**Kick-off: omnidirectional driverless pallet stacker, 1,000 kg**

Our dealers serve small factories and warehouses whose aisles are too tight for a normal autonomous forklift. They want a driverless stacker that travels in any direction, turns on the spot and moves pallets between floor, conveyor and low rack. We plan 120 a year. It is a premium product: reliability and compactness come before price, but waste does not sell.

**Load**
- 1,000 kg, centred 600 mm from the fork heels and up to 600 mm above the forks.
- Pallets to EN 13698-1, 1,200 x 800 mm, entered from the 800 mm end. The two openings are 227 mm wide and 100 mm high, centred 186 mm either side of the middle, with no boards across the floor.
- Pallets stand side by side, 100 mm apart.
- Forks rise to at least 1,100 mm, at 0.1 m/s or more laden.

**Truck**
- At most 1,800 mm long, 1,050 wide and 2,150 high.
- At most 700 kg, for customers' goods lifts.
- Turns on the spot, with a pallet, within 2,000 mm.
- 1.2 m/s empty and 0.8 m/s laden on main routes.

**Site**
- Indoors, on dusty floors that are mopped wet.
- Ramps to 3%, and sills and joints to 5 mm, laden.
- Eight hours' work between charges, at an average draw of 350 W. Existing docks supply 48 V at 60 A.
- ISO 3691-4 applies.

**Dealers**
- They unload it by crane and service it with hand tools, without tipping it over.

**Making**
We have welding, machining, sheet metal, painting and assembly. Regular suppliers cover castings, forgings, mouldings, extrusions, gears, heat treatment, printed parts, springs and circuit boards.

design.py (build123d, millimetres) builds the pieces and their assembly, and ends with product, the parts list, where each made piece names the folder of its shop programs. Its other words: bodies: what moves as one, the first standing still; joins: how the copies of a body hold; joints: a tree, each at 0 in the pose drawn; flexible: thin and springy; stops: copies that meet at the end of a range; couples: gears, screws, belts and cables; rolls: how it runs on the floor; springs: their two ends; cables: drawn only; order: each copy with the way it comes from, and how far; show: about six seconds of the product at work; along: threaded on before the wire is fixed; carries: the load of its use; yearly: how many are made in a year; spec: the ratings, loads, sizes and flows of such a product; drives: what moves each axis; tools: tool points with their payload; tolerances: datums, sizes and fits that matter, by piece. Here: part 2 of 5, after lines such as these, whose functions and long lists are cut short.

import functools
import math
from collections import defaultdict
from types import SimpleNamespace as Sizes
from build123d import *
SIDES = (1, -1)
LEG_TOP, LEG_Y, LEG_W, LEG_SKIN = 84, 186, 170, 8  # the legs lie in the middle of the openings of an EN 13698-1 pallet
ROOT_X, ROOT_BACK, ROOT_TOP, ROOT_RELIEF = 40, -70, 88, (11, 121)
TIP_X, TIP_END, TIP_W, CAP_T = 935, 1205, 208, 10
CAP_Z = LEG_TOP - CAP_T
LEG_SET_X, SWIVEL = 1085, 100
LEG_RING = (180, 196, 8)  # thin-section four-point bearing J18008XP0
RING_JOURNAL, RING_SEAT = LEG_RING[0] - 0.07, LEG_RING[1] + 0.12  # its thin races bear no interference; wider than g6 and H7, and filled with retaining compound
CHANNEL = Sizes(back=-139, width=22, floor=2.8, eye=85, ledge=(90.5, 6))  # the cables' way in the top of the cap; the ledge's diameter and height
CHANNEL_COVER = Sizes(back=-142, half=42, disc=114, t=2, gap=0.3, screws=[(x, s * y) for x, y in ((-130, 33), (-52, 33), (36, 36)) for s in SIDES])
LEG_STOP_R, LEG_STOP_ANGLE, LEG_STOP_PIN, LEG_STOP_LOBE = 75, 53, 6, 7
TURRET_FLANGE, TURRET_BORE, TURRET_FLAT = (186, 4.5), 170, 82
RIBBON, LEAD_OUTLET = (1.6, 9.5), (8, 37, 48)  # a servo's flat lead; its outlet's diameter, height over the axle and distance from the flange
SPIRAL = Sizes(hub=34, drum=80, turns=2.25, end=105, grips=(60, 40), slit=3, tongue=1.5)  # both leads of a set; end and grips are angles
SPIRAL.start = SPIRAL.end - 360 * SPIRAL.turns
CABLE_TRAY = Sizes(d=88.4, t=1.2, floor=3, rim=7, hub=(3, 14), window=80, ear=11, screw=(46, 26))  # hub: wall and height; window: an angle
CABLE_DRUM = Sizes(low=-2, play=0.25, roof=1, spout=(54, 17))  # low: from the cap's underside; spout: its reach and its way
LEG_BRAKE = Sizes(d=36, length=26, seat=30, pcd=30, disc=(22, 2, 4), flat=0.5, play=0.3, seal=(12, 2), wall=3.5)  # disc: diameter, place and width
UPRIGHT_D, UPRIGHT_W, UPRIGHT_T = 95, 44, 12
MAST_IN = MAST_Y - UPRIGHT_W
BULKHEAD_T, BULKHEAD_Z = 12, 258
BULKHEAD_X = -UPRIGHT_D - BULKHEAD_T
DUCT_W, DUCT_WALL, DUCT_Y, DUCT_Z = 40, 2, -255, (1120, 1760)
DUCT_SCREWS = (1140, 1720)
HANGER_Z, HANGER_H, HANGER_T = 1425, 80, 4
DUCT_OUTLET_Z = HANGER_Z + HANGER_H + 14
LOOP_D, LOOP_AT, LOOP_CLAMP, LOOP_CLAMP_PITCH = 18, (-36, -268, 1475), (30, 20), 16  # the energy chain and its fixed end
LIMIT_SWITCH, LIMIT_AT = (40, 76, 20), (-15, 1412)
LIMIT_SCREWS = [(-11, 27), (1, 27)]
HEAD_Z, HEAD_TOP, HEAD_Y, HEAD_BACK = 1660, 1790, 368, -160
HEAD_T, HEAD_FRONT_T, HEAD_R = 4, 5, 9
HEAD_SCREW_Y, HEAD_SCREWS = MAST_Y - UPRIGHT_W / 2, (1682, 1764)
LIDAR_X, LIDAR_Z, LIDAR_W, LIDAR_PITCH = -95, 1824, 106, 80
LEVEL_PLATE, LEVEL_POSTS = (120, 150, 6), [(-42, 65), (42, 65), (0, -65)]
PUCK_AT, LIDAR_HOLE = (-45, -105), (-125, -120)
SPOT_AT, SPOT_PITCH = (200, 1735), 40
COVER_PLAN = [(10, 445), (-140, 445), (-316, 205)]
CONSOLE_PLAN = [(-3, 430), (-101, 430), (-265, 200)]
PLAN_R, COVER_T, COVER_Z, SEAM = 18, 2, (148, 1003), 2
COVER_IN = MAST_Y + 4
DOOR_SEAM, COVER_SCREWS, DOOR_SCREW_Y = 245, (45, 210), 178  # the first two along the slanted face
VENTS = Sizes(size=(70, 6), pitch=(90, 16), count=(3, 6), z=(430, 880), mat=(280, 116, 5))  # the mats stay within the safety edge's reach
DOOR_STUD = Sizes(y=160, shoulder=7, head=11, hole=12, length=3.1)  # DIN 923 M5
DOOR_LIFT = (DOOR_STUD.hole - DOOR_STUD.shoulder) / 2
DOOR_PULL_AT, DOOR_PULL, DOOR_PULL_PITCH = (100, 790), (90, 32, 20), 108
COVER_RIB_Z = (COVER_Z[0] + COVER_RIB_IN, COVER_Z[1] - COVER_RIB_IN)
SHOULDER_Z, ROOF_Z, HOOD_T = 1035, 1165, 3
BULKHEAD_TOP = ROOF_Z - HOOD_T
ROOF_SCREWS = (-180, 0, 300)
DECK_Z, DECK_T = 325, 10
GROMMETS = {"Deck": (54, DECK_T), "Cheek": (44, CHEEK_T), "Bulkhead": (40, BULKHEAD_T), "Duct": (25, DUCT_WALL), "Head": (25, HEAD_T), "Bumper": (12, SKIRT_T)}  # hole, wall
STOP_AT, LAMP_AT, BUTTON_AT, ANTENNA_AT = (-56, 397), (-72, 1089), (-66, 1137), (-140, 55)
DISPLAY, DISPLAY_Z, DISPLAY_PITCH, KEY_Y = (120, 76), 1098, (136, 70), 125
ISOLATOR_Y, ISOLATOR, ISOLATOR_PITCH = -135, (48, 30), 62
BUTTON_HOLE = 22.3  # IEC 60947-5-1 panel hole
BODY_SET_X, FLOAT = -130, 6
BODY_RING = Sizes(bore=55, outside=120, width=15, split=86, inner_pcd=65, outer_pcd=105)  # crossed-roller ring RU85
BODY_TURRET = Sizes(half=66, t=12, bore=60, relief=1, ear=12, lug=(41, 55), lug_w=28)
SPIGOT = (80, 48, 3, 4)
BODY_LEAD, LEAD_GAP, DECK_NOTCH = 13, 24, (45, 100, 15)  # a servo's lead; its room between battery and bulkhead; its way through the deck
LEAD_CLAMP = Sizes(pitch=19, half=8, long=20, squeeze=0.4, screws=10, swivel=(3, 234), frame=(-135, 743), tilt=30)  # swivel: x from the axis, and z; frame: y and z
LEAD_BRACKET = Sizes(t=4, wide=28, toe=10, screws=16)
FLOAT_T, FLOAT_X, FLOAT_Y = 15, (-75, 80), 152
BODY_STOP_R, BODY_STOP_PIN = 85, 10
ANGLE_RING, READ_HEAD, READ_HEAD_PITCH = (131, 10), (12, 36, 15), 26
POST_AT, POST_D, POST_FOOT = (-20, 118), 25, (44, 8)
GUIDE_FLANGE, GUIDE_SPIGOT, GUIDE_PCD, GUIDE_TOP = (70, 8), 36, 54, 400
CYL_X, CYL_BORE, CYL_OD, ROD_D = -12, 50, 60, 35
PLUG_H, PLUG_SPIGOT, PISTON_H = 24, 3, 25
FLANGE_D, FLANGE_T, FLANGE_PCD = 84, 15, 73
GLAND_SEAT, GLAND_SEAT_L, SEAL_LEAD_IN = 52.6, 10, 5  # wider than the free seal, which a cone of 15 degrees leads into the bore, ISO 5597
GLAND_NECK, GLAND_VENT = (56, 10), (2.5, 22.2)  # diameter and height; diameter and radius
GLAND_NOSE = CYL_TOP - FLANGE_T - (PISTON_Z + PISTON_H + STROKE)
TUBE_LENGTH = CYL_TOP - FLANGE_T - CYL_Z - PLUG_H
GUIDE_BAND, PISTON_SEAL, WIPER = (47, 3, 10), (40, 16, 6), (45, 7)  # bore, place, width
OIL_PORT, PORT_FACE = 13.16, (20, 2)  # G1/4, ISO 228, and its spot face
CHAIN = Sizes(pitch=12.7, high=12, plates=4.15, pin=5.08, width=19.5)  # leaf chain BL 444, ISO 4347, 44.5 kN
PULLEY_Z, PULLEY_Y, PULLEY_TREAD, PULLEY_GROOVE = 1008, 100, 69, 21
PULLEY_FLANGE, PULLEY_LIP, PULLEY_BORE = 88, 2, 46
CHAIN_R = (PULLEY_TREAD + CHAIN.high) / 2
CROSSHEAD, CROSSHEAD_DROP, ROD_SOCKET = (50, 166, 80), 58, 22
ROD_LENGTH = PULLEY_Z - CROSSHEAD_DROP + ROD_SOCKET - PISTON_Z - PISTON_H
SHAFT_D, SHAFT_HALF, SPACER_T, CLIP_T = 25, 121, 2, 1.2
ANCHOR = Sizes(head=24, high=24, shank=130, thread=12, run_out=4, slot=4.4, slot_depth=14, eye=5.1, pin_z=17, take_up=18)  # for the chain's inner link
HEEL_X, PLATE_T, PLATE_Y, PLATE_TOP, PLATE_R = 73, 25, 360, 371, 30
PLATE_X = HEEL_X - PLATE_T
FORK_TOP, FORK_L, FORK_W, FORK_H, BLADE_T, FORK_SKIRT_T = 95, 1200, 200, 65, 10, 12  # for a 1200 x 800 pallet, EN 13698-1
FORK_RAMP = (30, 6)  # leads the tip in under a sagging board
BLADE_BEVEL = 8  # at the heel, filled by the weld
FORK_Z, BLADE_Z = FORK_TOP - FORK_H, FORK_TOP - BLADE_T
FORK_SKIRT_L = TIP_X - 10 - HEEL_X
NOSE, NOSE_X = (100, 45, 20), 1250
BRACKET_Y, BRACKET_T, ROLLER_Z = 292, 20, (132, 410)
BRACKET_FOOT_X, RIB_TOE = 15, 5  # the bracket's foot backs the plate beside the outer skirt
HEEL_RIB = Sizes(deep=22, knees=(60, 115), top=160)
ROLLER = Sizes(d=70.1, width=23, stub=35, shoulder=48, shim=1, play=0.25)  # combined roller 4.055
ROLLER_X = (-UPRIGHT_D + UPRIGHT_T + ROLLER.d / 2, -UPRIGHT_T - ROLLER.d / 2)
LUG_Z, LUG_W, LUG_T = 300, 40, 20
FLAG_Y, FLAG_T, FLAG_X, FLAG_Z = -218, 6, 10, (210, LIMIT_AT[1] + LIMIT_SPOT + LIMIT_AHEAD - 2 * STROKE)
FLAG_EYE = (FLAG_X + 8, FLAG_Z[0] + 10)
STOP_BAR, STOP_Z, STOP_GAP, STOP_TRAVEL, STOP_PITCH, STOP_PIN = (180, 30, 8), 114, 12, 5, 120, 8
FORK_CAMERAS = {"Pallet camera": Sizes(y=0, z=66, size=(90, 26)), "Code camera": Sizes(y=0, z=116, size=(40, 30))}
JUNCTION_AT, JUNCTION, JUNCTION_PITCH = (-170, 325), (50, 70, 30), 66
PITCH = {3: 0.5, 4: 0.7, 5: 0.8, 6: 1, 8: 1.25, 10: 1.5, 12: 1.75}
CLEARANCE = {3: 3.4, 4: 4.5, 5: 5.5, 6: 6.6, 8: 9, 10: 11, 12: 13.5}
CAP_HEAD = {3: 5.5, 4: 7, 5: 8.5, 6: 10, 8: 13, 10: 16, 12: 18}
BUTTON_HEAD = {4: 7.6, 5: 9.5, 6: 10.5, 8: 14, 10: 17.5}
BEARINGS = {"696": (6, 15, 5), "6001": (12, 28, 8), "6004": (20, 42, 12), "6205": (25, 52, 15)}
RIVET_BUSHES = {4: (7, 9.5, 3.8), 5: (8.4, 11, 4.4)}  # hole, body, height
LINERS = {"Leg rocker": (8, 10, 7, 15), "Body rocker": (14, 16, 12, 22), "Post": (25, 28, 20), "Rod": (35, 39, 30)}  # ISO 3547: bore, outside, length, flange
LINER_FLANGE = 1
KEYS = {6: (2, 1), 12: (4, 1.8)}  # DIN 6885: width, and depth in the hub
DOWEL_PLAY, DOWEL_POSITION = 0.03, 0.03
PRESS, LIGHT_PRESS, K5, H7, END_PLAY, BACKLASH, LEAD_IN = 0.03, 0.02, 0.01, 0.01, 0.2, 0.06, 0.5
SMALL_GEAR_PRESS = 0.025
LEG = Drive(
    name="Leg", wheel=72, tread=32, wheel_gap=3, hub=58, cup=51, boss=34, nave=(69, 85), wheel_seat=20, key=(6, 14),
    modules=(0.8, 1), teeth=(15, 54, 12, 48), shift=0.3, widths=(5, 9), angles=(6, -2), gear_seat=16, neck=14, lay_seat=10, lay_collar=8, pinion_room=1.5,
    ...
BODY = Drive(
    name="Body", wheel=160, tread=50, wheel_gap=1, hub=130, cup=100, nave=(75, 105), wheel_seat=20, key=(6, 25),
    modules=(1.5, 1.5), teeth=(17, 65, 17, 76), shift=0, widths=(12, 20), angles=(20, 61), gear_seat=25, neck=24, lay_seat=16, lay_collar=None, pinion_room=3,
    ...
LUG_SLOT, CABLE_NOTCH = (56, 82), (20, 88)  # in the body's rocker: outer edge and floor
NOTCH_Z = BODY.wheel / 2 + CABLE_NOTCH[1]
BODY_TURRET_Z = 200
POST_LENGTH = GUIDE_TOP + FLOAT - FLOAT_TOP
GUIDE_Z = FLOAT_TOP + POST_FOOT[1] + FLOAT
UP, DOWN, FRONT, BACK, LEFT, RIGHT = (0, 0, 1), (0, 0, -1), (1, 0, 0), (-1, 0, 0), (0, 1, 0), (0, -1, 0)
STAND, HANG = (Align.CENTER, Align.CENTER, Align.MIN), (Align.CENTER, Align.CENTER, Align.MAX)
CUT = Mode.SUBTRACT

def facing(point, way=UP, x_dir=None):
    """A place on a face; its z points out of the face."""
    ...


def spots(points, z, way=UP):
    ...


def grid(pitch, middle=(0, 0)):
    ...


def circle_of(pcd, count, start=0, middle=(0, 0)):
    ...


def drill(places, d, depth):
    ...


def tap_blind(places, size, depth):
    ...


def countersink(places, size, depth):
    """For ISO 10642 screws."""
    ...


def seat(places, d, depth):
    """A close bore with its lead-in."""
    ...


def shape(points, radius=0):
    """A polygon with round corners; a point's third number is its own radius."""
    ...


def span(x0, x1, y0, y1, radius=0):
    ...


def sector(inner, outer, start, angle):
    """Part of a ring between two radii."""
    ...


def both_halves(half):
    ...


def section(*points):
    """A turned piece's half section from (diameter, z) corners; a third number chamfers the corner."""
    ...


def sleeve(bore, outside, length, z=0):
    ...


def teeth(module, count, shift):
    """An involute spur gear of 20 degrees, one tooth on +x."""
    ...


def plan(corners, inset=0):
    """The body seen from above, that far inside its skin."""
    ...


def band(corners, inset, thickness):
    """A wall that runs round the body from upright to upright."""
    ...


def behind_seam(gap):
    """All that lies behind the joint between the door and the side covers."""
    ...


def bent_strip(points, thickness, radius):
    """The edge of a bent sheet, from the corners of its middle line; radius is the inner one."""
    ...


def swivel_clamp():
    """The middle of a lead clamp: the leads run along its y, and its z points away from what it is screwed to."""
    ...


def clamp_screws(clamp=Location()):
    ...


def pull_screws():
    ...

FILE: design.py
def make_door():
    """It hangs behind the heads of two studs, and is lifted off them."""
    x, low = COVER_PLAN[2][0], COVER_Z[0]
    with BuildPart() as part:
        with BuildSketch():
            add(band(COVER_PLAN, 0, COVER_T))
            add(behind_seam(SEAM), mode=Mode.INTERSECT)
        extrude(amount=COVER_Z[1] - SEAM - low)
        drill([facing((x, s * DOOR_SCREW_Y, z - low), BACK) for s in SIDES for z in COVER_RIB_Z], CLEARANCE[6], COVER_T)
        drill([facing((x, s * DOOR_STUD.y, COVER_RIB_Z[1] - DOOR_LIFT - low), BACK) for s in SIDES], DOOR_STUD.hole, COVER_T)
        drill([facing((x, y, z - low), BACK) for y, z in pull_screws()], RIVET_BUSHES[4][0], COVER_T)
        with BuildSketch(Plane.YZ.offset(x)):
            with Locations(*[(0, z - low) for z in VENTS.z]), GridLocations(*VENTS.pitch, *VENTS.count):
                SlotOverall(*VENTS.size)
            with Locations(*[(s * DOOR_PULL_AT[0], DOOR_PULL_AT[1] - low) for s in SIDES]):
                RectangleRounded(DOOR_PULL[0] + 1, DOOR_PULL[1] + 1, 4)
        extrude(amount=COVER_T, mode=CUT)
    return part.part


def make_hood_rim():
    with BuildPart() as part:
        extrude(band(COVER_PLAN, 0, COVER_T), SHOULDER_Z - HOOD_T - COVER_Z[1] - SEAM)
    return part.part


def make_hood_shoulder():
    with BuildPart() as part:
        with BuildSketch():
            add(plan(COVER_PLAN))
            add(plan(CONSOLE_PLAN, COVER_T + 2), mode=CUT)
            add(span(-UPRIGHT_D, ROOT_X, -COVER_IN, COVER_IN), mode=CUT)
        extrude(amount=HOOD_T)
    return part.part


def make_console_wall():
    x, y = CONSOLE_PLAN[2][0], CONSOLE_PLAN[0][1]
    with BuildPart() as part:
        extrude(band(CONSOLE_PLAN, 0, COVER_T), BULKHEAD_TOP - SHOULDER_Z)
        drill([facing((u, s * y, z - SHOULDER_Z), (0, s, 0)) for u, z in (LAMP_AT, BUTTON_AT) for s in SIDES], BUTTON_HOLE, COVER_T)
        drill([facing((x, KEY_Y, DISPLAY_Z - SHOULDER_Z), BACK)], BUTTON_HOLE, COVER_T)
        drill([facing((x, ISOLATOR_Y, DISPLAY_Z - SHOULDER_Z), BACK)], ISOLATOR[0] + 1, COVER_T)
        drill([facing((x, ISOLATOR_Y + s * ISOLATOR_PITCH / 2, DISPLAY_Z - SHOULDER_Z), BACK) for s in SIDES], RIVET_BUSHES[4][0], COVER_T)
        drill([facing((x, *p), BACK) for p in grid(DISPLAY_PITCH, (0, DISPLAY_Z - SHOULDER_Z))], RIVET_BUSHES[4][0], COVER_T)
        with BuildSketch(Plane.YZ.offset(x)):
            with Locations((0, DISPLAY_Z - SHOULDER_Z)):
                RectangleRounded(DISPLAY[0] + 1, DISPLAY[1] + 1, 2)
        extrude(amount=COVER_T, mode=CUT)
    return part.part


def make_console_roof():
    with BuildPart() as part:
        with BuildSketch():
            add(plan(CONSOLE_PLAN))
            add(shape(both_halves([(ROOT_X, COVER_IN), (-UPRIGHT_D - 2, COVER_IN), (-UPRIGHT_D - 2, MAST_IN - 4), (4 - UPRIGHT_D, MAST_IN - 4)])), mode=CUT)
            add(span(BULKHEAD_X - DUCT_W - 2, 0, DUCT_Y - DUCT_W / 2 - 2, DUCT_Y + DUCT_W / 2 + 2, 3), mode=CUT)
        extrude(amount=HOOD_T)
        drill(spots([(STOP_AT[0], s * STOP_AT[1]) for s in SIDES] + [ANTENNA_AT], HOOD_T), BUTTON_HOLE, HOOD_T)
        drill(spots([(BULKHEAD_X + BULKHEAD_T / 2, y) for y in ROOF_SCREWS], HOOD_T), CLEARANCE[5], HOOD_T)
    return part.part


def make_head_shell():
    t, y, top = HEAD_T, HEAD_Y - HEAD_T / 2, HEAD_TOP - HEAD_Z
    with BuildPart() as part:
        extrude(Plane.YZ * bent_strip([(-y, 0), (-y, top - t / 2), (y, top - t / 2), (y, 0)], t, HEAD_R - t), -HEAD_BACK, dir=BACK)
        drill(spots([(LIDAR_X + u, v) for u, v in LEVEL_POSTS], top), RIVET_BUSHES[5][0], t)
        drill(spots([PUCK_AT], top), BUTTON_HOLE, t)
        drill(spots([LIDAR_HOLE], top), *GROMMETS["Head"])
    return part.part


def make_head_front():
    with BuildPart() as part:
        extrude(shape([(-HEAD_Y, HEAD_Z), (HEAD_Y, HEAD_Z), (HEAD_Y, HEAD_TOP, HEAD_R), (-HEAD_Y, HEAD_TOP, HEAD_R)]), HEAD_FRONT_T)
        drill(spots([(s * HEAD_SCREW_Y, z) for s in SIDES for z in HEAD_SCREWS], HEAD_FRONT_T), CLEARANCE[8] + 1, HEAD_FRONT_T)
    return part.part


def head_back_screws():
    return [(SPOT_AT[0] + s * SPOT_PITCH / 2, SPOT_AT[1] + 28) for s in SIDES]


def make_head_back():
    y, top, r = HEAD_Y - HEAD_T, HEAD_TOP - HEAD_T, HEAD_R - HEAD_T
    with BuildPart() as part:
        extrude(shape([(-y, HEAD_Z), (y, HEAD_Z), (y, top, r + 1), (-y, top, r + 1)]), HEAD_T)
        drill(spots(head_back_screws(), HEAD_T), RIVET_BUSHES[5][0], HEAD_T)
        drill(spots([SPOT_AT], HEAD_T), 12, HEAD_T)
    return part.part


def make_levelling_plate():
    t = LEVEL_PLATE[2]
    with BuildPart() as part:
        with BuildSketch():
            RectangleRounded(*LEVEL_PLATE[:2], 10)
        extrude(amount=t)
        countersink(spots(grid((LIDAR_PITCH, LIDAR_PITCH)), 0, DOWN), 5, t)
        drill(spots(LEVEL_POSTS, t), CLEARANCE[6], t)
    return part.part


def make_cable_duct():
    half, wall = DUCT_W / 2, DUCT_WALL
    with BuildPart() as part:
        with BuildSketch():
            RectangleRounded(DUCT_W, DUCT_W, 2 * wall)
            RectangleRounded(DUCT_W - 2 * wall, DUCT_W - 2 * wall, wall, mode=CUT)
        extrude(amount=DUCT_Z[1] - DUCT_Z[0])
        drill([facing((half, 0, z - DUCT_Z[0]), FRONT) for z in DUCT_SCREWS], CLEARANCE[6], wall)
        drill([facing((-half, 0, z - DUCT_Z[0]), BACK) for z in DUCT_SCREWS], 14, wall)
        drill([facing((half, 0, DUCT_OUTLET_Z - DUCT_Z[0]), FRONT)], *GROMMETS["Duct"])
    return part.part


def make_cable_hanger():
    """Holds the fixed end of the carriage's cable loop, and the lift's limit switch."""
    t, reach = HANGER_T, -BULKHEAD_X + 4
    with BuildPart() as part:
        extrude(bent_strip([(-DUCT_W + 6, t / 2), (reach, t / 2), (reach, -DUCT_W - 4)], t, t), HANGER_H, dir=UP)
        drill([facing((LIMIT_AT[0] - BULKHEAD_X + u, t, LIMIT_AT[1] + v - HANGER_Z), LEFT) for u, v in LIMIT_SCREWS], 4, t)
        drill([facing((LOOP_AT[0] - BULKHEAD_X + s * LOOP_CLAMP_PITCH / 2, t, LOOP_AT[2] - HANGER_Z), LEFT) for s in SIDES], CLEARANCE[4], t)
    return part.part


# ---------------------------------------------------------------- wheel sets


def gear_room(d):
    """The pocket in which a half set's gears turn."""
    pinion, lay_gear, _, gear = d.teeth
    with BuildSketch() as sketch:
        Circle(d.modules[1] * (gear / 2 + 1 - d.shift) + 1)
        with Locations(d.lay):
            Circle(d.modules[0] * (lay_gear / 2 + 1 - d.shift) + 1)
        with Locations(d.motor):
            Circle(d.modules[0] * (pinion / 2 + 1 + d.shift) + d.pinion_room)
    return sketch.sketch


def second_stage_room(d):
    """Beside a brake, only this part of the pocket goes to the full depth."""
    *_, lay_pinion, gear = d.teeth
    with BuildSketch() as sketch:
        Circle(d.modules[1] * (gear / 2 + 1 - d.shift) + 1)
        with Locations(d.lay):
            Circle(d.modules[1] * (lay_pinion / 2 + 1 + d.shift) + 0.8)
    return sketch.sketch


def brake_recess(d):
    """It centres the brake. It is dry, and open to the floor past the lower screw."""
    (x, y), wide = d.low_screws[0], CAP_HEAD[d.low_screw[0]] + 4
    with BuildSketch() as sketch:
        with Locations(d.motor):
            Circle(d.brake.d / 2 + d.brake.play)
        add(span(x - wide / 2, x + wide / 2, 2 * y, 0, wide / 2 - 0.2))
    return sketch.sketch


def brake_screws(middle=(0, 0)):
    return circle_of(LEG_BRAKE.pcd, 2, 90, middle)


def seat_relief(bearing):
    bore, outside, _ = BEARINGS[bearing]
    return round(outside - (outside - bore) * 0.3)


def seat_size(bearing):
    """H7: the bearings are pressed on their shafts, and the outer rings, whose load stands still, slide in."""
    return BEARINGS[bearing][1] + H7


def blind_seat(places, bearing, spotted=False):
    """A bearing's seat, relieved so that only the outer ring bears. At the foot of a narrow pocket its lead-in is spotted at 120 degrees."""
    size, width = seat_size(bearing), BEARINGS[bearing][2]
    if spotted:
        drill(places, size, width)
        with Locations(*places):
            Cone(size / 2, size / 2 + LEAD_IN, LEAD_IN * math.tan(math.radians(30)), align=HANG, mode=CUT)
    else:
        seat(places, size, width)
    drill(places, seat_relief(bearing), width + 0.5)


def make_gear_housing(d):
    size, _, sunk = d.screw
    with BuildPart() as part:
        extrude(Pos(0, 0, d.split) * shape(d.outline, d.corner), d.face - d.split)
        if d.snout:
            revolve(section((0, d.face), (d.snout[0], d.face), (*d.snout, LEAD_IN), (0, d.snout[1])), Axis.Z)
            drill([Pos(0, 0, d.snout[1])], seat_relief(d.outer), d.snout[1] - d.lip)
            tap_blind([facing((CABLE_TRAY.screw[0], d.top, CABLE_TRAY.screw[1]), LEFT)], 3, 6)
        else:
            seat([Pos(0, 0, d.face)], d.seal[0], d.face - d.lip)
        if brake := d.brake:
            floor, low = spots([d.motor], brake.seat), spots(d.low_screws, brake.seat)
            extrude(Pos(0, 0, d.split) * gear_room(d), brake.seat - brake.wall - d.split, mode=CUT)
            extrude(Pos(0, 0, d.split) * second_stage_room(d), d.floor - d.split, mode=CUT)
            extrude(Pos(0, 0, brake.seat) * brake_recess(d), d.face - brake.seat, dir=UP, mode=CUT)
            drill(floor, d.motor_shaft + 2, brake.wall)
            seat(floor, *brake.seal)
            drill(spots(brake_screws(d.motor), brake.seat), 3, brake.seat - d.split)
            drill(low, CLEARANCE[size], brake.seat - d.split)
            drill(low, CAP_HEAD[size] + 1, d.low_screw[2])
        else:
            extrude(Pos(0, 0, d.split) * gear_room(d), d.floor - d.split, mode=CUT)
        seat(spots([(0, 0)], d.floor, DOWN), seat_size(d.outer), d.lip - d.floor)
        blind_seat(spots([d.lay], d.floor, DOWN), d.lay_bearing, spotted=bool(brake))
        drill(spots(d.dowels, d.split, DOWN), d.dowel[0] + DOWEL_PLAY, d.dowel[1] / 2 + 2)
        drill(spots(d.screws, d.face), CLEARANCE[size], d.face - d.split)
        drill(spots(d.screws, d.face), CAP_HEAD[size] + 1, sunk)
    return part.part


def rocker_outline(d):
    return shape(d.rocker + [(-x, *rest) for x, *rest in d.rocker[::-1]], d.corner)


def lug_face():
    """The body's rocker ends here, against the flanges of the bushes in the turret's lugs."""
    return BODY_TURRET.lug[0] - LINER_FLANGE - END_PLAY


def rocker_slots():
    """For the turret's lugs, and between them for the servos' leads."""
    over = BODY.top + 20
    return [span(*sorted((s * lug_face(), s * LUG_SLOT[0])), LUG_SLOT[1], over, 6.5) for s in SIDES] + [span(-CABLE_NOTCH[0], CABLE_NOTCH[0], CABLE_NOTCH[1], over, 6.5)]


def make_rocker(d):
    """The set's pendulum axle, and the cover of both its gearboxes. The second side is the first, turned about y."""
    ear = max(x for x, *_ in d.rocker)
    with BuildPart() as part:
        extrude(rocker_outline(d), d.split, both=True)
        for side in (Rot(0, 0, 0), Rot(0, 180, 0)):
            def at(points):
                return [side * place for place in spots(points, d.split)]

            extrude(side * Pos(0, 0, -d.split) * shape(d.recess), d.split + d.flange, dir=(side * Pos(UP)).position, mode=CUT)
            blind_seat(at([(0, 0)]), d.inner)
            blind_seat(at([d.lay]), d.lay_bearing)
            drill(at([d.motor]), d.pilot, d.split - d.flange)
            countersink(at(d.motor_screws), d.motor_screw[0], d.split - d.flange)
            tap_blind(at(d.screws + d.low_screws), d.screw[0], 2 * d.screw[0] + 1)
            drill(at(d.dowels), d.dowel[0] - LIGHT_PRESS, d.dowel[1] / 2 + 2)
        if d is LEG:
            drill([facing((s * ear, d.pivot, 0), (s, 0, 0)) for s in SIDES], LINERS["Leg rocker"][1], 14)
        else:
            for slot in rocker_slots():
                extrude(slot, d.split, both=True, mode=CUT)
            drill([facing((lug_face(), d.pivot, 0), FRONT)], d.pin[0] - PRESS, 2 * lug_face())
            tap_blind([facing((0, CABLE_NOTCH[1], y), LEFT) for _, y in bracket_screws()], 4, 9)
    return part.part


def make_gear(module, count, shift, bore, width):
    with BuildPart() as part:
        extrude(teeth(module, count, shift), width, dir=UP)
        seat([Pos(0, 0, width), facing((0, 0, 0), DOWN)], bore, width)
    return part.part


def make_pinion(d):
    """Keyed to its servo's shaft; the keyway lies under a tooth."""
    width, (wide, deep) = d.widths[0] + 1, KEYS[d.motor_shaft]
    with BuildPart() as part:
        add(make_gear(d.modules[0], d.teeth[0], d.shift, d.motor_shaft, width))
        extrude(span(0, d.motor_shaft / 2 + deep, -wide / 2, wide / 2), width, mode=CUT)
    return part.part


def make_lay_gear(d):
    return make_gear(d.modules[0], d.teeth[1], -d.shift, d.lay_seat, d.widths[0])


def make_wheel_gear(d):
    return make_gear(d.modules[1], d.teeth[3], -d.shift, d.gear_seat, d.widths[1])


def journal_size(bearing):
    bore = BEARINGS[bearing][0]
    return bore + (K5 if bore > 10 else K5 / 2)


def gear_seat_size(bore):
    """A ground seat for a pressed-on gear, whose grip carries the drive and the brake."""
    return bore + (PRESS if bore > 10 else SMALL_GEAR_PRESS)


def make_lay_shaft(d):
    """The lay gear is pressed up to the pinion's face. In the legs its seat is wider than the bearings' inner rings, which bear on collars"""
    journal, width, gear = journal_size(d.lay_bearing), BEARINGS[d.lay_bearing][2], gear_seat_size(d.lay_seat)
    start, end, shoulder, low, high = d.split - width + END_PLAY, d.floor + width - END_PLAY, d.split + END_PLAY, d.second - 1, d.floor - 1
    collar, blank = d.lay_collar or gear, d.modules[1] * (d.teeth[2] + 4)
    step = [(collar, shoulder), (collar, d.first), (gear, d.first, 0.3)] if d.lay_collar else [(gear, shoulder, 0.3)]
    with BuildPart() as part:
        revolve(section((0, start), (journal, start, LEAD_IN), (journal, shoulder), *step, (gear, low), (blank, low), (blank, high), (collar, high),
                        (collar, d.floor), (journal, d.floor), (journal, end, LEAD_IN), (0, end)), Axis.Z)
        rims = part.edges().filter_by(GeomType.CIRCLE).filter_by_position(Axis.Z, low - 0.1, high + 0.1)
        fillet(rims.filter_by(lambda edge: edge.radius < gear / 2 + 0.1), LEAD_IN)
        extrude(Pos(0, 0, start) * teeth(d.modules[1], d.teeth[2], d.shift), end - start, dir=UP, mode=Mode.INTERSECT)
    return part.part


def key_outline(d):
    """DIN 6885 form A, lying along the axle."""
    with BuildSketch(Plane.YZ) as sketch:
        with Locations((0, sum(d.nave) / 2 - 0.5)):
            SlotOverall(d.key[1], d.key[0], rotation=90)
    return sketch.sketch


def make_axle(d):
    """The end screw clamps the hub to a shoulder; in the legs, through a spacer and the outer bearing's inner ring."""
    inner, outer, width, flange = journal_size(d.inner), journal_size(d.outer), BEARINGS[d.inner][2], BEARINGS[d.outer][0] + 6
    start, shoulder, neck, collar, end = d.split - width + END_PLAY, d.split + END_PLAY, d.second - 0.5, d.floor - 2, d.nave[1] - 0.5
    gear, wheel = gear_seat_size(d.gear_seat), d.wheel_seat - PRESS
    step = [(outer, d.lip), (wheel, d.lip + 1)] if d.snout else [(outer, d.rim, 0.3), (wheel, d.rim)]
    with BuildPart() as part:
        revolve(section((0, start), (inner, start, LEAD_IN), (inner, shoulder), (d.neck, shoulder), (d.neck, neck), (gear, neck, 0.3), (gear, collar), (flange, collar),
                        (flange, d.bearing), (outer, d.bearing), *step, (wheel, end, LEAD_IN), (0, end)), Axis.Z)
        extrude(Pos(d.wheel_seat / 2 - 0.6 * d.key[0], 0, 0) * key_outline(d), d.key[0], dir=FRONT, mode=CUT)
        tap_blind([Pos(0, 0, end)], 8, 15)
    return part.part


def keyway_depth(d):
    return round(d.wheel_seat / 2 + 0.4 * d.key[0] + 0.3, 1)


def make_hub(d):
    """A leg's hub is a cup over the housing's snout; the body's is dished outside."""
    (start, end), outer = d.nave, d.rim + d.tread
    if d.snout:
        web = [(d.cup, start), (d.cup, d.rim, LEAD_IN), (d.hub, d.rim, 1), (d.hub, outer, 1), (d.boss, outer), (d.boss, end, LEAD_IN)]
    else:
        web = [(d.hub, d.rim, 1), (d.hub, outer, 1), (d.cup, outer, LEAD_IN), (d.cup, end)]
    with BuildPart() as part:
        revolve(section((d.wheel_seat, start, LEAD_IN), *web, (d.wheel_seat, end)), Axis.Z)
        extrude(Pos(0, 0, start) * span(0, keyway_depth(d), -d.key[0] / 2, d.key[0] / 2), end - start, mode=CUT)
    return part.part


def leg_stop():
    return Vector(LEG_STOP_R, 0).rotate(Axis.Z, LEG_STOP_ANGLE)


def turret_lobes():
    """One takes the swivel's stop pin; the turret is screwed down by both to be milled, and goes in either way round."""
    return [leg_stop() * s for s in SIDES]


def turret_opening():
    """Two flats take the rocker's end thrust."""
    with BuildSketch() as sketch:
        Circle(TURRET_BORE / 2)
        Rectangle(2 * TURRET_FLAT, TURRET_BORE + 2, mode=Mode.INTERSECT)
        with PolarLocations(LEG_STOP_R + 3 * LEG_STOP_LOBE, 2, LEG_STOP_ANGLE):
            SlotCenterToCenter(6 * LEG_STOP_LOBE, 2 * LEG_STOP_LOBE, mode=CUT)
        fillet(sketch.vertices().filter_by(lambda corner: Vector(corner).length > TURRET_BORE / 2 - 0.1 and abs(corner.Y) < TURRET_BORE / 2 - 1), 5.5)
    return sketch.sketch


def make_leg_turret():
    """A ring round the rocker; its top lies on z = 0. The bearing's inner race shuts the rocker's pins in."""
    width = LEG_RING[2]
    low = -width - TURRET_FLANGE[1]
    with BuildPart() as part:
        revolve(section((0, 0), (RING_JOURNAL, 0, LEAD_IN), (RING_JOURNAL, -width), (TURRET_FLANGE[0], -width), (TURRET_FLANGE[0], low, LEAD_IN), (0, low)), Axis.Z)
        extrude(turret_opening(), low, mode=CUT)
        drill(spots(turret_lobes(), 0), LEG_STOP_PIN - LIGHT_PRESS, -low)
        drill([facing((s * TURRET_FLANGE[0] / 2, 0, LEG.pivot_z - CAP_Z), (s, 0, 0)) for s in SIDES], LEG.pin[0] - LIGHT_PRESS, TURRET_FLANGE[0] / 2)
    return part.part


def lead_outlet(side):
    """Where a leg servo's lead leaves it, seen from above."""
    return side * LEG.motor.X, side * (LEAD_OUTLET[2] - LEG.flange)


def tray_screws():
    return [(s * CABLE_TRAY.screw[0], -s * CABLE_TRAY.screw[1]) for s in SIDES]


def make_cable_tray():
    """The floor and the hub of the leads' spiral. They come in underneath, rise inside the hub, and are pinched between the hub and its tongue."""
    tray, hub, grip = CABLE_TRAY, SPIRAL.hub / 2, SPIRAL.grips[0]
    wall, high = tray.hub
    with BuildPart() as part:
        with BuildSketch():
            SlotCenterPoint((0, 0), tray_screws()[0], tray.ear)
        extrude(amount=tray.t)
        Cylinder(tray.d / 2, tray.floor, align=STAND)
        revolve(sleeve(tray.d - 2 * tray.t, tray.d, tray.rim), Axis.Z)
        Cylinder(hub, high, align=STAND)
        extrude(sector(hub + SPIRAL.slit, hub + SPIRAL.slit + SPIRAL.tongue, SPIRAL.start - grip, grip), high, dir=UP)
        drill([Pos(0, 0, high)], SPIRAL.hub - 2 * wall, high)
        extrude(Pos(0, 0, tray.floor) * sector(hub / 2, hub + 1, SPIRAL.start - grip - tray.window, tray.window), high, dir=UP, mode=CUT)
        Box(tray.d + 2, RIBBON[1] + 1, tray.floor - tray.t, align=STAND, mode=CUT)
        drill(spots(tray_screws(), tray.t), CLEARANCE[3], tray.t)
    return part.part


def make_cable_drum():
    """The fixed wall of the spiral; z = 0 is the cap's underside. Its tongue pinches the leads, and its spout leads them into the channel and keeps it from turning."""
    drum, wall, grip = CABLE_DRUM, SPIRAL.drum / 2, SPIRAL.grips[1]
    (flange, ledge), (reach, way), half = CHANNEL.ledge, drum.spout, CHANNEL.width / 2 - drum.play
    top, outside, tongue = CAP_T - CHANNEL_COVER.t - 0.1, CHANNEL.eye - 2 * drum.play, wall - SPIRAL.slit - SPIRAL.tongue
    with BuildPart() as part:
        extrude(Pos(0, 0, CHANNEL.floor + drum.play) * span(-reach, -wall / 2, -half, half, 1), top - CHANNEL.floor - drum.play)
        revolve(section((0, drum.low), (outside, drum.low, LEAD_IN), (outside, ledge), (flange - 2 * drum.play, ledge), (flange - 2 * drum.play, top), (0, top)), Axis.Z)
        drill([Pos(0, 0, top)], SPIRAL.drum, top - drum.low)
        extrude(Pos(0, 0, CHANNEL.floor + drum.play + drum.roof) * span(-reach - 1, 0, -way / 2, way / 2), top, mode=CUT)
        extrude(Pos(0, 0, top) * sector(tongue, wall + 1, SPIRAL.end, grip), drum.roof, dir=DOWN)
        extrude(Pos(0, 0, top) * sector(tongue, wall - SPIRAL.slit, SPIRAL.end, grip), top - drum.low, dir=DOWN)
    return part.part


def bracket_screws():
    return [(0, s * LEAD_BRACKET.screws / 2) for s in SIDES]


def make_lead_bracket():
    """Stands in the body rocker's notch, and holds the leads' clamp up in the slewing ring."""
    t, (x, z) = LEAD_BRACKET.t, LEAD_CLAMP.swivel
    upright, top = x + LEAD_CLAMP.half + t / 2, z + LEAD_CLAMP.long / 2 - NOTCH_Z
    with BuildPart() as part:
        extrude(Plane.XZ * bent_strip([(-LEAD_BRACKET.toe, t / 2), (upright, t / 2), (upright, top)], t, t), LEAD_BRACKET.wide / 2, both=True)
        drill(spots(bracket_screws(), t), CLEARANCE[4], t)
        drill(clamp_screws(Pos(-BODY_SET_X, 0, -NOTCH_Z) * swivel_clamp() * Pos(0, 0, -2 * LEAD_CLAMP.half)), 4, t)
    return part.part


def make_lead_clamp():
    """One of two equal halves, which meet on z = 0 and squeeze both leads' jackets."""
    clamp = LEAD_CLAMP
    with BuildPart() as part:
        with BuildSketch(Plane.XZ):
            SlotCenterToCenter(clamp.pitch, 2 * clamp.half)
            with GridLocations(clamp.pitch, 0, 2, 1):
                Circle((BODY_LEAD - clamp.squeeze) / 2, mode=CUT)
        extrude(amount=clamp.long / 2, both=True)
        split(bisect_by=Plane.XY)
        drill(clamp_screws(), CLEARANCE[4], clamp.half)
    return part.part


def body_turret_outline():
    half, ear = BODY_TURRET.half, BODY_TURRET.ear
    return shape(both_halves([(half, half), (-half, half), (-half, 2 * ear, 11), (-BODY_STOP_R - ear, ear - 2, 8)]), 6)


def body_turret_lugs():
    turret = BODY_TURRET
    return [span(*sorted(s * x for x in turret.lug), -turret.lug_w / 2, turret.lug_w / 2, 1) for s in SIDES]


def outer_ring_screws(middle=(0, 0)):
    return circle_of(BODY_RING.outer_pcd, 8, 22.5, middle)


def make_body_turret():
    """The rocker hangs in its two lugs; the ear carries the swivel's stop pin."""
    turret, pivot = BODY_TURRET, BODY.pivot_z - BODY_TURRET_Z
    t = turret.t
    with BuildPart() as part:
        extrude(body_turret_outline(), t, dir=UP)
        for lug in body_turret_lugs():
            extrude(lug, turret.lug_w / 2 - pivot, dir=DOWN)
        drill([Pos(0, 0, t)], BODY_RING.split + 2, turret.relief)
        drill([Pos(0, 0, t)], turret.bore, t)
        drill(spots(outer_ring_screws(), t), 5, t)
        drill([Pos(-BODY_STOP_R, 0, t)], BODY_STOP_PIN - PRESS, t)
        drill([facing((turret.lug[1], 0, pivot), FRONT)], LINERS["Body rocker"][1], 2 * turret.lug[1])
    return part.part


def make_ring_spigot():
    """Centres the slewing ring's inner race and holds the outer one clear of the floating plate."""
    outside, bore, t, pilot = SPIGOT
    with BuildPart() as part:
        revolve(section((bore, -pilot, 1), (BODY_RING.bore - 0.05, -pilot, LEAD_IN), (BODY_RING.bore - 0.05, 0), (outside, 0), (outside, t), (bore, t)), Axis.Z)
        drill(spots(circle_of(BODY_RING.inner_pcd, 8), t), CLEARANCE[5], t)
    return part.part


def body_stops():
    angle = 180 - SWIVEL - 2 * math.degrees(math.asin(BODY_STOP_PIN / 2 / BODY_STOP_R))
    return [Vector(BODY_STOP_R, 0).rotate(Axis.Z, s * angle) for s in SIDES]


def read_head_at():
    return (ANGLE_RING[0] + READ_HEAD[0]) / 2 + 1, 0


def make_floating_plate():
    t = FLOAT_T
    with BuildPart() as part:
        extrude(span(*FLOAT_X, -FLOAT_Y, FLOAT_Y, 25), t)
        drill([Pos(0, 0, t)], SPIGOT[1], t)
        drill(spots(circle_of(BODY_RING.inner_pcd, 8), t), CLEARANCE[5], t)
        drill(spots(body_stops(), t), BODY_STOP_PIN - LIGHT_PRESS, t)
        drill(spots([(read_head_at()[0], s * READ_HEAD_PITCH / 2) for s in SIDES], t), CLEARANCE[4], t)
        countersink(spots([(POST_AT[0], s * POST_AT[1]) for s in SIDES], 0, DOWN), 12, t)
    return part.part


def make_guide_post():
    (foot, high), d = POST_FOOT, POST_D - 0.02
    with BuildPart() as part:
        revolve(section((0, 0), (foot, 0, LEAD_IN), (foot, high, 1), (d, high), (d, POST_LENGTH, 1), (0, POST_LENGTH)), Axis.Z)
        tap_blind([facing((0, 0, 0), DOWN)], 12, 18)
        tap_blind([Pos(0, 0, POST_LENGTH)], 10, 20)
    return part.part


def make_guide_sleeve():
    """Holds a lined bush in each end. Its flange lies under the deck, on z = 0, and is the spring's seat."""
    (flange, t), (_, bore, length), clear = GUIDE_FLANGE, LINERS["Post"], POST_D + 1
    low, top = GUIDE_Z - DECK_Z, GUIDE_TOP - DECK_Z
    with BuildPart() as part:
        revolve(section((bore, low, LEAD_IN), (POST_FOOT[0], low, 1), (POST_FOOT[0], -t), (flange, -t), (flange, 0), (GUIDE_SPIGOT, 0), (GUIDE_SPIGOT, top, LEAD_IN), (bore, top, LEAD_IN),
                        (bore, top - length - LEAD_IN), (clear, top - length - LEAD_IN), (clear, low + length + LEAD_IN), (bore, low + length + LEAD_IN)), Axis.Z)
        drill(spots(circle_of(GUIDE_PCD, 3, 180), 0), 5, t)
    return part.part


def make_spring(s):
    with BuildPart() as part:
        revolve(sleeve(s.outer - 2 * s.wire, s.outer, s.fitted), Axis.Z)
    return part.part


# ---------------------------------------------------------------- cylinder and crosshead


def make_cylinder_tube():
    """Honed tube, with no hole in the seal's way."""
    top, floor = TUBE_LENGTH, TUBE_LENGTH - GLAND_SEAT_L
    with BuildPart() as part:
        revolve(section((CYL_BORE, 0), (CYL_OD, 0), (CYL_OD, top), (GLAND_SEAT, top, LEAD_IN), (GLAND_SEAT, floor), (CYL_BORE, floor - SEAL_LEAD_IN)), Axis.Z)
    return part.part


def make_cylinder_base():
    top, spigot = PLUG_H + PLUG_SPIGOT, CYL_BORE - 0.1
    with BuildPart() as part:
        revolve(section((0, 0), (CYL_OD, 0, 1), (CYL_OD, PLUG_H), (spigot, PLUG_H), (spigot, top, LEAD_IN), (0, top)), Axis.Z)
        drill([Pos(0, 0, top)], 16, top - 7)
        port = [facing((0, CYL_OD / 2, PLUG_H / 2), LEFT)]
        drill(port, *PORT_FACE)
        drill(port, OIL_PORT, 15)
        drill(port, 11.8, 19)
        drill(port, 8, CYL_OD / 2)
    return part.part


def make_cylinder_flange():
    """One stands on the shelf, the other takes the gland; the weld lies in the chamfers."""
    with BuildPart() as part:
        revolve(section((CYL_OD + 0.2, 0, 2.5), (FLANGE_D, 0, LEAD_IN), (FLANGE_D, FLANGE_T, LEAD_IN), (CYL_OD + 0.2, FLANGE_T, 2.5)), Axis.Z)
        drill(spots(circle_of(FLANGE_PCD, 4, 45), FLANGE_T), 6, FLANGE_T)
    return part.part


def make_gland():
    """Holds the rod's bush and wiper, and vents the room above the piston. Its nose is the stop at the top of the stroke."""
    spigot, nose, t, (neck, high), (vent, radius) = GLAND_SEAT - 0.06, CYL_BORE - 0.2, FLANGE_T, GLAND_NECK, GLAND_VENT
    top, clear, bore = t + high, ROD_D + 1, LINERS["Rod"][1]
    with BuildPart() as part:
        revolve(section((bore, -GLAND_NOSE, LEAD_IN), (nose, -GLAND_NOSE, LEAD_IN), (nose, 1 - GLAND_SEAT_L), (spigot, 1 - GLAND_SEAT_L, LEAD_IN), (spigot, 0), (FLANGE_D, 0), (FLANGE_D, t, 1),
                        (neck, t), (neck, top, 1), (WIPER[0], top, LEAD_IN), (WIPER[0], top - WIPER[1]), (clear, top - WIPER[1]), (clear, t), (bore, t)), Axis.Z)
        drill(spots(circle_of(FLANGE_PCD, 4, 45), t), CLEARANCE[6], t)
        with Locations((0, -radius, t / 2 - 0.5)):
            Cylinder(vent / 2, GLAND_NOSE + t, align=HANG, mode=CUT)
            Cone(vent / 2, 0, 0.3 * vent, align=STAND, mode=CUT)
        port = [facing((0, -FLANGE_D / 2, t / 2), RIGHT)]
        drill(port, 5, 8)
        drill(port, 5 - PITCH[5], FLANGE_D / 2 - radius - 0.3)
    return part.part

def make_piston():
    d, stud, relief, top = CYL_BORE - 0.4, 12, 9, PISTON_H + 20
    grooves = [corner for root, z, width in (GUIDE_BAND, PISTON_SEAL) for corner in ((d, z), (root, z), (root, z + width), (d, z + width))]
    with BuildPart() as part:
        revolve(section((0, 0), (d, 0, LEAD_IN), *grooves, (d, PISTON_H, LEAD_IN), (relief, PISTON_H), (relief, PISTON_H + 4), (stud, PISTON_H + 4), (stud, top, 1.2), (0, top)), Axis.Z)
    return part.part


def make_piston_rod():
    with BuildPart() as part:
        Cylinder(ROD_D / 2, ROD_LENGTH, align=STAND)
        tap_blind([facing((0, 0, 0), DOWN)], 12, 24)
    return part.part


def make_crosshead():
    """The pulleys' axis is y."""
    with BuildPart() as part:
        with Locations((0, 0, -CROSSHEAD_DROP)):
            Box(*CROSSHEAD, align=STAND)
        seat([facing((0, 0, -CROSSHEAD_DROP), DOWN)], ROD_D + 0.05, ROD_SOCKET)
        drill([facing((0, CROSSHEAD[1] / 2, 0), LEFT)], SHAFT_D, CROSSHEAD[1])
        drill([facing((-CROSSHEAD[0] / 2, 0, z), BACK) for z in (0, ROD_SOCKET / 2 - CROSSHEAD_DROP)], 8, CROSSHEAD[0] / 2 - 5)
    return part.part


def clip_groove():
    """Where the DIN 471 circlips sit on the pulley shaft."""
    return CROSSHEAD[1] / 2 + SPACER_T + 2 * BEARINGS["6205"][2]


def make_pulley_shaft():
    d, root, z = SHAFT_D - 0.02, 23.9, clip_groove()
    half = [(d, z), (root, z), (root, z + CLIP_T + 0.1), (d, z + CLIP_T + 0.1), (d, SHAFT_HALF, 1), (0, SHAFT_HALF)]
    with BuildPart() as part:
        revolve(section(*both_halves(half)), Axis.Z)
    return part.part


def make_pulley():
    """The tread is over five pitches of the chain across, ISO 4347. The outer rings turn, so their seat is N7."""
    bore, width = BEARINGS["6205"][1] - LIGHT_PRESS, BEARINGS["6205"][2]
    top, tread, cheek = 2 * width + PULLEY_LIP, PULLEY_TREAD, width - PULLEY_GROOVE / 2
    with BuildPart() as part:
        revolve(section((bore, 0, LEAD_IN), (PULLEY_FLANGE, 0, 1), (PULLEY_FLANGE, cheek), (tread, cheek), (tread, 2 * width - cheek), (PULLEY_FLANGE, 2 * width - cheek),
                        (PULLEY_FLANGE, top, 1), (PULLEY_BORE, top), (PULLEY_BORE, 2 * width), (bore, 2 * width)), Axis.Z)
    return part.part


def anchor_slots():
    """One for each pair of plates."""
    return [span(-ANCHOR.head, ANCHOR.head, s * CHAIN.plates - ANCHOR.slot / 2, s * CHAIN.plates + ANCHOR.slot / 2) for s in SIDES]


def make_chain_anchor():
    a = ANCHOR
    with BuildPart() as part:
        revolve(section((0, -a.shank), (a.thread, -a.shank, 1.2), (a.thread, 0), (a.head, 0, 1), (a.head, a.high, 1), (0, a.high)), Axis.Z)
        for slot in anchor_slots():
            extrude(Pos(0, 0, a.high) * slot, -a.slot_depth, mode=CUT)
        drill([facing((0, a.head / 2, a.pin_z), LEFT)], a.eye, a.head)
    return part.part


# ---------------------------------------------------------------- carriage


def camera_ears(camera):
    return [(camera.y + s * (camera.size[0] / 2 + 12), camera.z) for s in SIDES]


def make_carriage_plate():
    t, notch = PLATE_T, FORK_W / 2 - FORK_SKIRT_T
    with BuildPart() as part:
        with BuildSketch():
            add(shape([(-PLATE_Y, FORK_Z, 10), (PLATE_Y, FORK_Z, 10), (PLATE_Y, PLATE_TOP), (-PLATE_Y, PLATE_TOP)], PLATE_R))
            for s in SIDES:
                add(span(s * LEG_Y - notch, s * LEG_Y + notch, 0, BLADE_Z), mode=CUT)
            for camera in FORK_CAMERAS.values():
                with Locations((camera.y, camera.z)):
                    RectangleRounded(camera.size[0] + 1, camera.size[1] + 1, 3, mode=CUT)
        extrude(amount=t)
        drill(spots([(s * LEG_Y + k * STOP_PITCH / 2, STOP_Z) for s in SIDES for k in SIDES], t), STOP_PIN + 0.2, t)
        drill(spots([(s * LEG_Y, STOP_Z) for s in SIDES], t), 12, t)
        tap_blind(spots([p for camera in FORK_CAMERAS.values() for p in camera_ears(camera)], t), 4, 8)
        tap_blind(spots([(JUNCTION_AT[0] + s * JUNCTION_PITCH / 2, JUNCTION_AT[1]) for s in SIDES], 0, DOWN), 4, 8)
    return part.part


def make_roller_bracket():
    low, high, back, waist = ROOT_TOP + 4, ROLLER_Z[1] + 38, 10 - UPRIGHT_D, -40
    with BuildPart() as part:
        extrude(shape([(PLATE_X, FORK_Z), (PLATE_X, PLATE_TOP - 10), (-15, high, 20), (back, high, 25), (back, high - 75, 25), (waist, high - 125, 40), (waist, low + 125, 40), (back, low + 75, 25), (back, low, 25),
                       (BRACKET_FOOT_X, low, 10), (PLATE_X - RIB_TOE, FORK_Z)]), BRACKET_T)
        drill(spots(zip(ROLLER_X, ROLLER_Z), BRACKET_T), ROLLER.stub, BRACKET_T)
    return part.part


def make_heel_rib():
    """Backs the plate in line with a fork's inner skirt."""
    toe, back, (low, high) = PLATE_X - RIB_TOE, PLATE_X - HEEL_RIB.deep, HEEL_RIB.knees
    with BuildPart() as part:
        extrude(shape([(PLATE_X, FORK_Z), (PLATE_X, HEEL_RIB.top), (toe, HEEL_RIB.top), (back, high, 20), (back, low, 20), (toe, FORK_Z)]), FORK_SKIRT_T)
    return part.part


def make_fork_blade():
    """High-strength plate: the last length, over the leg's wide tip, has no skirts. The heel is bevelled for a weld right through."""
    half, (long, deep) = FORK_W / 2, FORK_RAMP
    with BuildPart() as part:
        extrude(shape(both_halves([(FORK_L, half - 45, 12), (FORK_L - 90, half, 40), (0, half)])), BLADE_T)
        chamfer(part.edges().filter_by(Axis.Y).group_by(Axis.X)[0].sort_by(Axis.Z)[-1], BLADE_BEVEL)
        extrude(Plane.XZ * shape([(FORK_L - long, BLADE_T), (FORK_L, BLADE_T - deep), (FORK_L, BLADE_T)]), half, both=True, mode=CUT)
    return part.part


def make_fork_skirt():
    high = BLADE_Z - FORK_Z
    with BuildPart() as part:
        extrude(shape([(0, 0), (FORK_SKIRT_L, 0, 10), (FORK_SKIRT_L, high), (0, high)]), FORK_SKIRT_T)
    return part.part


def make_fork_nose():
    wide, high, t = NOSE
    with BuildPart() as part:
        extrude(shape([(-wide / 2, 0), (-wide / 2, -high, 12), (wide / 2, -high, 12), (wide / 2, 0)]), t)
        drill([Pos(0, -high / 2, t)], 12, t)
    return part.part


def make_chain_lug():
    with BuildPart() as part:
        extrude(shape(both_halves([(PLATE_X - CYL_X - CHAIN_R, LUG_W / 2), (-LUG_W / 2, LUG_W / 2, 8)])), LUG_T)
        drill([Pos(0, 0, LUG_T)], CLEARANCE[ANCHOR.thread], LUG_T)
    return part.part


def make_carriage_flag():
    """Takes the draw wire, and trips the limit switch."""
    with BuildPart() as part:
        extrude(shape([(FLAG_X, FLAG_Z[0], 5), (PLATE_X, FLAG_Z[0]), (PLATE_X, FLAG_Z[1]), (FLAG_X, FLAG_Z[1], 5)]), FLAG_T)
        drill(spots([FLAG_EYE], FLAG_T), 6, FLAG_T)
    return part.part


def make_pallet_stop():
    with BuildPart() as part:
        with BuildSketch():
            RectangleRounded(*STOP_BAR[:2], 5)
        extrude(amount=STOP_BAR[2])
        countersink(spots([(s * STOP_PITCH / 2, 0) for s in SIDES], STOP_BAR[2]), 4, STOP_BAR[2])
    return part.part


def make_stop_pin():
    """z = 0 is the back of the bar. The collar ends the stroke; a DIN 6799 clip sits in the groove."""
    collar, clip, d = STOP_TRAVEL - STOP_GAP, -STOP_GAP - PLATE_T, STOP_PIN - 0.1
    with BuildPart() as part:
        revolve(section((0, 0), (STOP_PIN + 2, 0, 0.3), (STOP_PIN + 2, collar), (d, collar),
                        (d, clip), (6, clip), (6, clip - 0.8), (d, clip - 0.8), (d, clip - 3, LEAD_IN), (0, clip - 3)), Axis.Z)
        tap_blind([Pos()], 4, 10)
    return part.part


# ---------------------------------------------------------------- bought parts


def turned(*points):
    with BuildPart() as part:
        revolve(section(*points), Axis.Z)
    return part.part


def ring(bore, outside, length, z=0):
    with BuildPart() as part:
        revolve(sleeve(bore, outside, length, z), Axis.Z)
    return part.part


def screw(kind, size, length):
    if kind == "Cap":
        top, head = size, [(size, 0), (CAP_HEAD[size], 0), (CAP_HEAD[size], size, size / 10)]
    elif kind == "Button":
        top, d = 0.55 * size, BUTTON_HEAD[size]
        head = [(size, 0), (d, 0), (d, 0.15 * top), (0.9 * d, 0.45 * top), (0.55 * d, top)]
    elif kind == "Countersunk":
        top, head = 0, [(size, -0.62 * size), (2.24 * size, 0)]
    else:
        top, head = 0, [(size, 0)]
    with BuildPart() as part:
        revolve(section((0, -length), (size, -length, size / 10), *head, (0, top)), Axis.Z)
        with BuildSketch(Plane.XY.offset(top)):
            RegularPolygon(size * {"Cap": 0.46, "Set": 0.29}.get(kind, 0.36), 6)
        extrude(amount=-0.4 * size, mode=CUT)
    return part.part


def nut(size, flats, high):
    with BuildPart() as part:
        with BuildSketch():
            RegularPolygon(flats / 2, 6, major_radius=False)
            Circle(size / 2, mode=CUT)
        extrude(amount=high)
    return part.part


def pin(d, length):
    return turned((0, 0), (d, 0, d / 10), (d, length, d / 10), (0, length))


def clip(groove, outside, thickness, gap):
    with BuildPart() as part:
        with BuildSketch():
            Circle(outside / 2)
            Circle(groove / 2, mode=CUT)
            add(span(0, outside, -gap / 2, gap / 2), mode=CUT)
        extrude(amount=thickness)
    return part.part


def bearing(name, inner):
    bore, outside, width = BEARINGS[name]
    split = bore + 0.32 * (outside - bore)
    edge, race = (bore, split) if inner else (outside, split + 0.2)
    return turned((edge, 0, 0.3), (race, 0), (race, width), (edge, width, 0.3))


def slewing_race(bore, outside, width, split, inner):
    """One race of a slewing ring; the V between the two is the track."""
    gap = -0.1 if inner else 0.1
    track = [(split + gap, 0), (split + gap, width / 2 - 2), (split + gap - 4, width / 2), (split + gap, width / 2 + 2), (split + gap, width)]
    edge = bore if inner else outside
    return section((edge, 0, 0.6), *track, (edge, width, 0.6))


def leg_ring(inner):
    with BuildPart() as part:
        revolve(slewing_race(*LEG_RING, (LEG_RING[0] + LEG_RING[1]) / 2, inner), Axis.Z)
    return part.part


def body_ring(inner):
    r = BODY_RING
    with BuildPart() as part:
        revolve(slewing_race(r.bore, r.outside, r.width, r.split, inner), Axis.Z)
        holes = spots(circle_of(r.inner_pcd, 8) if inner else outer_ring_screws(), r.width)
        drill(holes, 5 if inner else CLEARANCE[5], r.width)
        if not inner:
            drill(holes, 9.5, 5.5)
    return part.part


def servo_socket(d):
    """Where the motor's lead leaves it: upright on the small one, toward the swivel's axis on the large one."""
    diameter, length = d.motor_body[-1][0], sum(step[1] for step in d.motor_body)
    if d is LEG:
        return facing((0, LEAD_OUTLET[1] - d.motor.Y, -LEAD_OUTLET[2]), LEFT)
    way = Vector(-1, 0).rotate(Axis.Z, -35)
    return facing(way * (diameter / 2 + 3) + Vector(0, 0, 14 - length), way)


def servo(d):
    """Its flange lies on z = 0; the thinner end holds the small one's encoder, and the large one's brake and encoder."""
    z, outline = 0, [(d.motor_shaft + 0.1, -20), (d.motor_shaft + 0.1, 2), (d.pilot - 0.04, 2, LEAD_IN), (d.pilot - 0.04, 0)]
    for diameter, length, edge in d.motor_body:
        outline += [(diameter, z), (diameter, z - length, edge)]
        z -= length
    with BuildPart() as part:
        revolve(section(*outline, (0, z), (0, -20)), Axis.Z)
        with Locations(servo_socket(d)):
            Cylinder(LEAD_OUTLET[0] / 2 - 0.1 if d is LEG else 10, 16, align=HANG)
        drill(spots([p - d.motor for p in d.motor_screws], 0), d.motor_screw[0], 12)
    return part.part


def shaft_flat(d, play=0):
    return span(d.motor_shaft / 2 - d.brake.flat + play, d.motor_shaft, -d.motor_shaft, d.motor_shaft)


def servo_shaft(d):
    """With its key, and with a flat beyond the seal where it carries a brake."""
    shaft, (wide, deep) = d.motor_shaft - 0.02, KEYS[d.motor_shaft]
    with BuildPart() as part:
        revolve(section((0, -19.9), (shaft, -19.9), (shaft, d.shaft_length, 0.4), (0, d.shaft_length)), Axis.Z)
        with Locations(Pos(0, 0, d.first + d.widths[0] - d.flange) * Rot(0, 0, d.pinion_angle)):
            Box(d.motor_shaft / 2 + deep - 0.1, wide - 0.02, d.widths[0], align=(Align.MIN, Align.CENTER, Align.MAX))
        if d.brake:
            extrude(Pos(0, 0, d.brake.seat + 1 - d.flange) * shaft_flat(d), d.shaft_length, mode=CUT)
    return part.part


def leg_brake():
    """It stands on z = 0. Springs press the disc until the coil is fed."""
    brake, bore, end = LEG_BRAKE, LEG.motor_shaft + 1, LEG.flange + LEG.shaft_length + 2 - LEG_BRAKE.seat
    disc, z, wide = brake.disc
    room = [(bore, z - END_PLAY), (disc + 1, z - END_PLAY), (disc + 1, z + wide + END_PLAY), (bore, z + wide + END_PLAY)]
    with BuildPart() as part:
        revolve(section((0, brake.length), (0, end), (bore, end), *room[::-1], (bore, 0), (brake.d, 0, LEAD_IN), (brake.d, brake.length, 1)), Axis.Z)
        drill(spots(brake_screws(), brake.length), CLEARANCE[3], brake.length)
    return part.part


def leg_brake_disc():
    disc, z, wide = LEG_BRAKE.disc
    with BuildPart() as part:
        with BuildSketch(Plane.XY.offset(z)):
            Circle(disc / 2)
            add(Circle(LEG.motor_shaft / 2 + 0.01, mode=Mode.PRIVATE) - shaft_flat(LEG, 0.02), mode=CUT)
        extrude(amount=wide)
    return part.part


def liner(name):
    """A wrapped steel bush lined with PTFE, as it sits; a flange lies at z = 0."""
    bore, outside, length, *flange = LINERS[name]
    bore, outside = bore + 0.04, outside + PRESS
    start = [(flange[0], 0), (flange[0], LINER_FLANGE), (outside, LINER_FLANGE)] if flange else [(outside, 0, 0.3)]
    return turned((bore, 0), *start, (outside, length, 0.3), (bore, length))


def tyre(d):
    bond = d.hub + 0.04
    return turned((bond, 0), (d.wheel, 0, 2), (d.wheel, d.tread, 2), (bond, d.tread))


def key(d):
    with BuildPart() as part:
        extrude(Pos(d.wheel_seat / 2 - 0.6 * d.key[0], 0, 0) * key_outline(d), d.key[0], dir=FRONT)
    return part.part


def block(size, holes=(), thread=4, radius=3):
    """A boxed unit that stands on z = 0, with tapped holes in its foot."""
    with BuildPart() as part:
        with BuildSketch():
            RectangleRounded(*size[:2], radius)
        extrude(amount=size[2])
        chamfer(part.edges().group_by(Axis.Z)[-1], 1)
        if holes:
            drill(spots(holes, 0, DOWN), thread, 14)
    return part.part
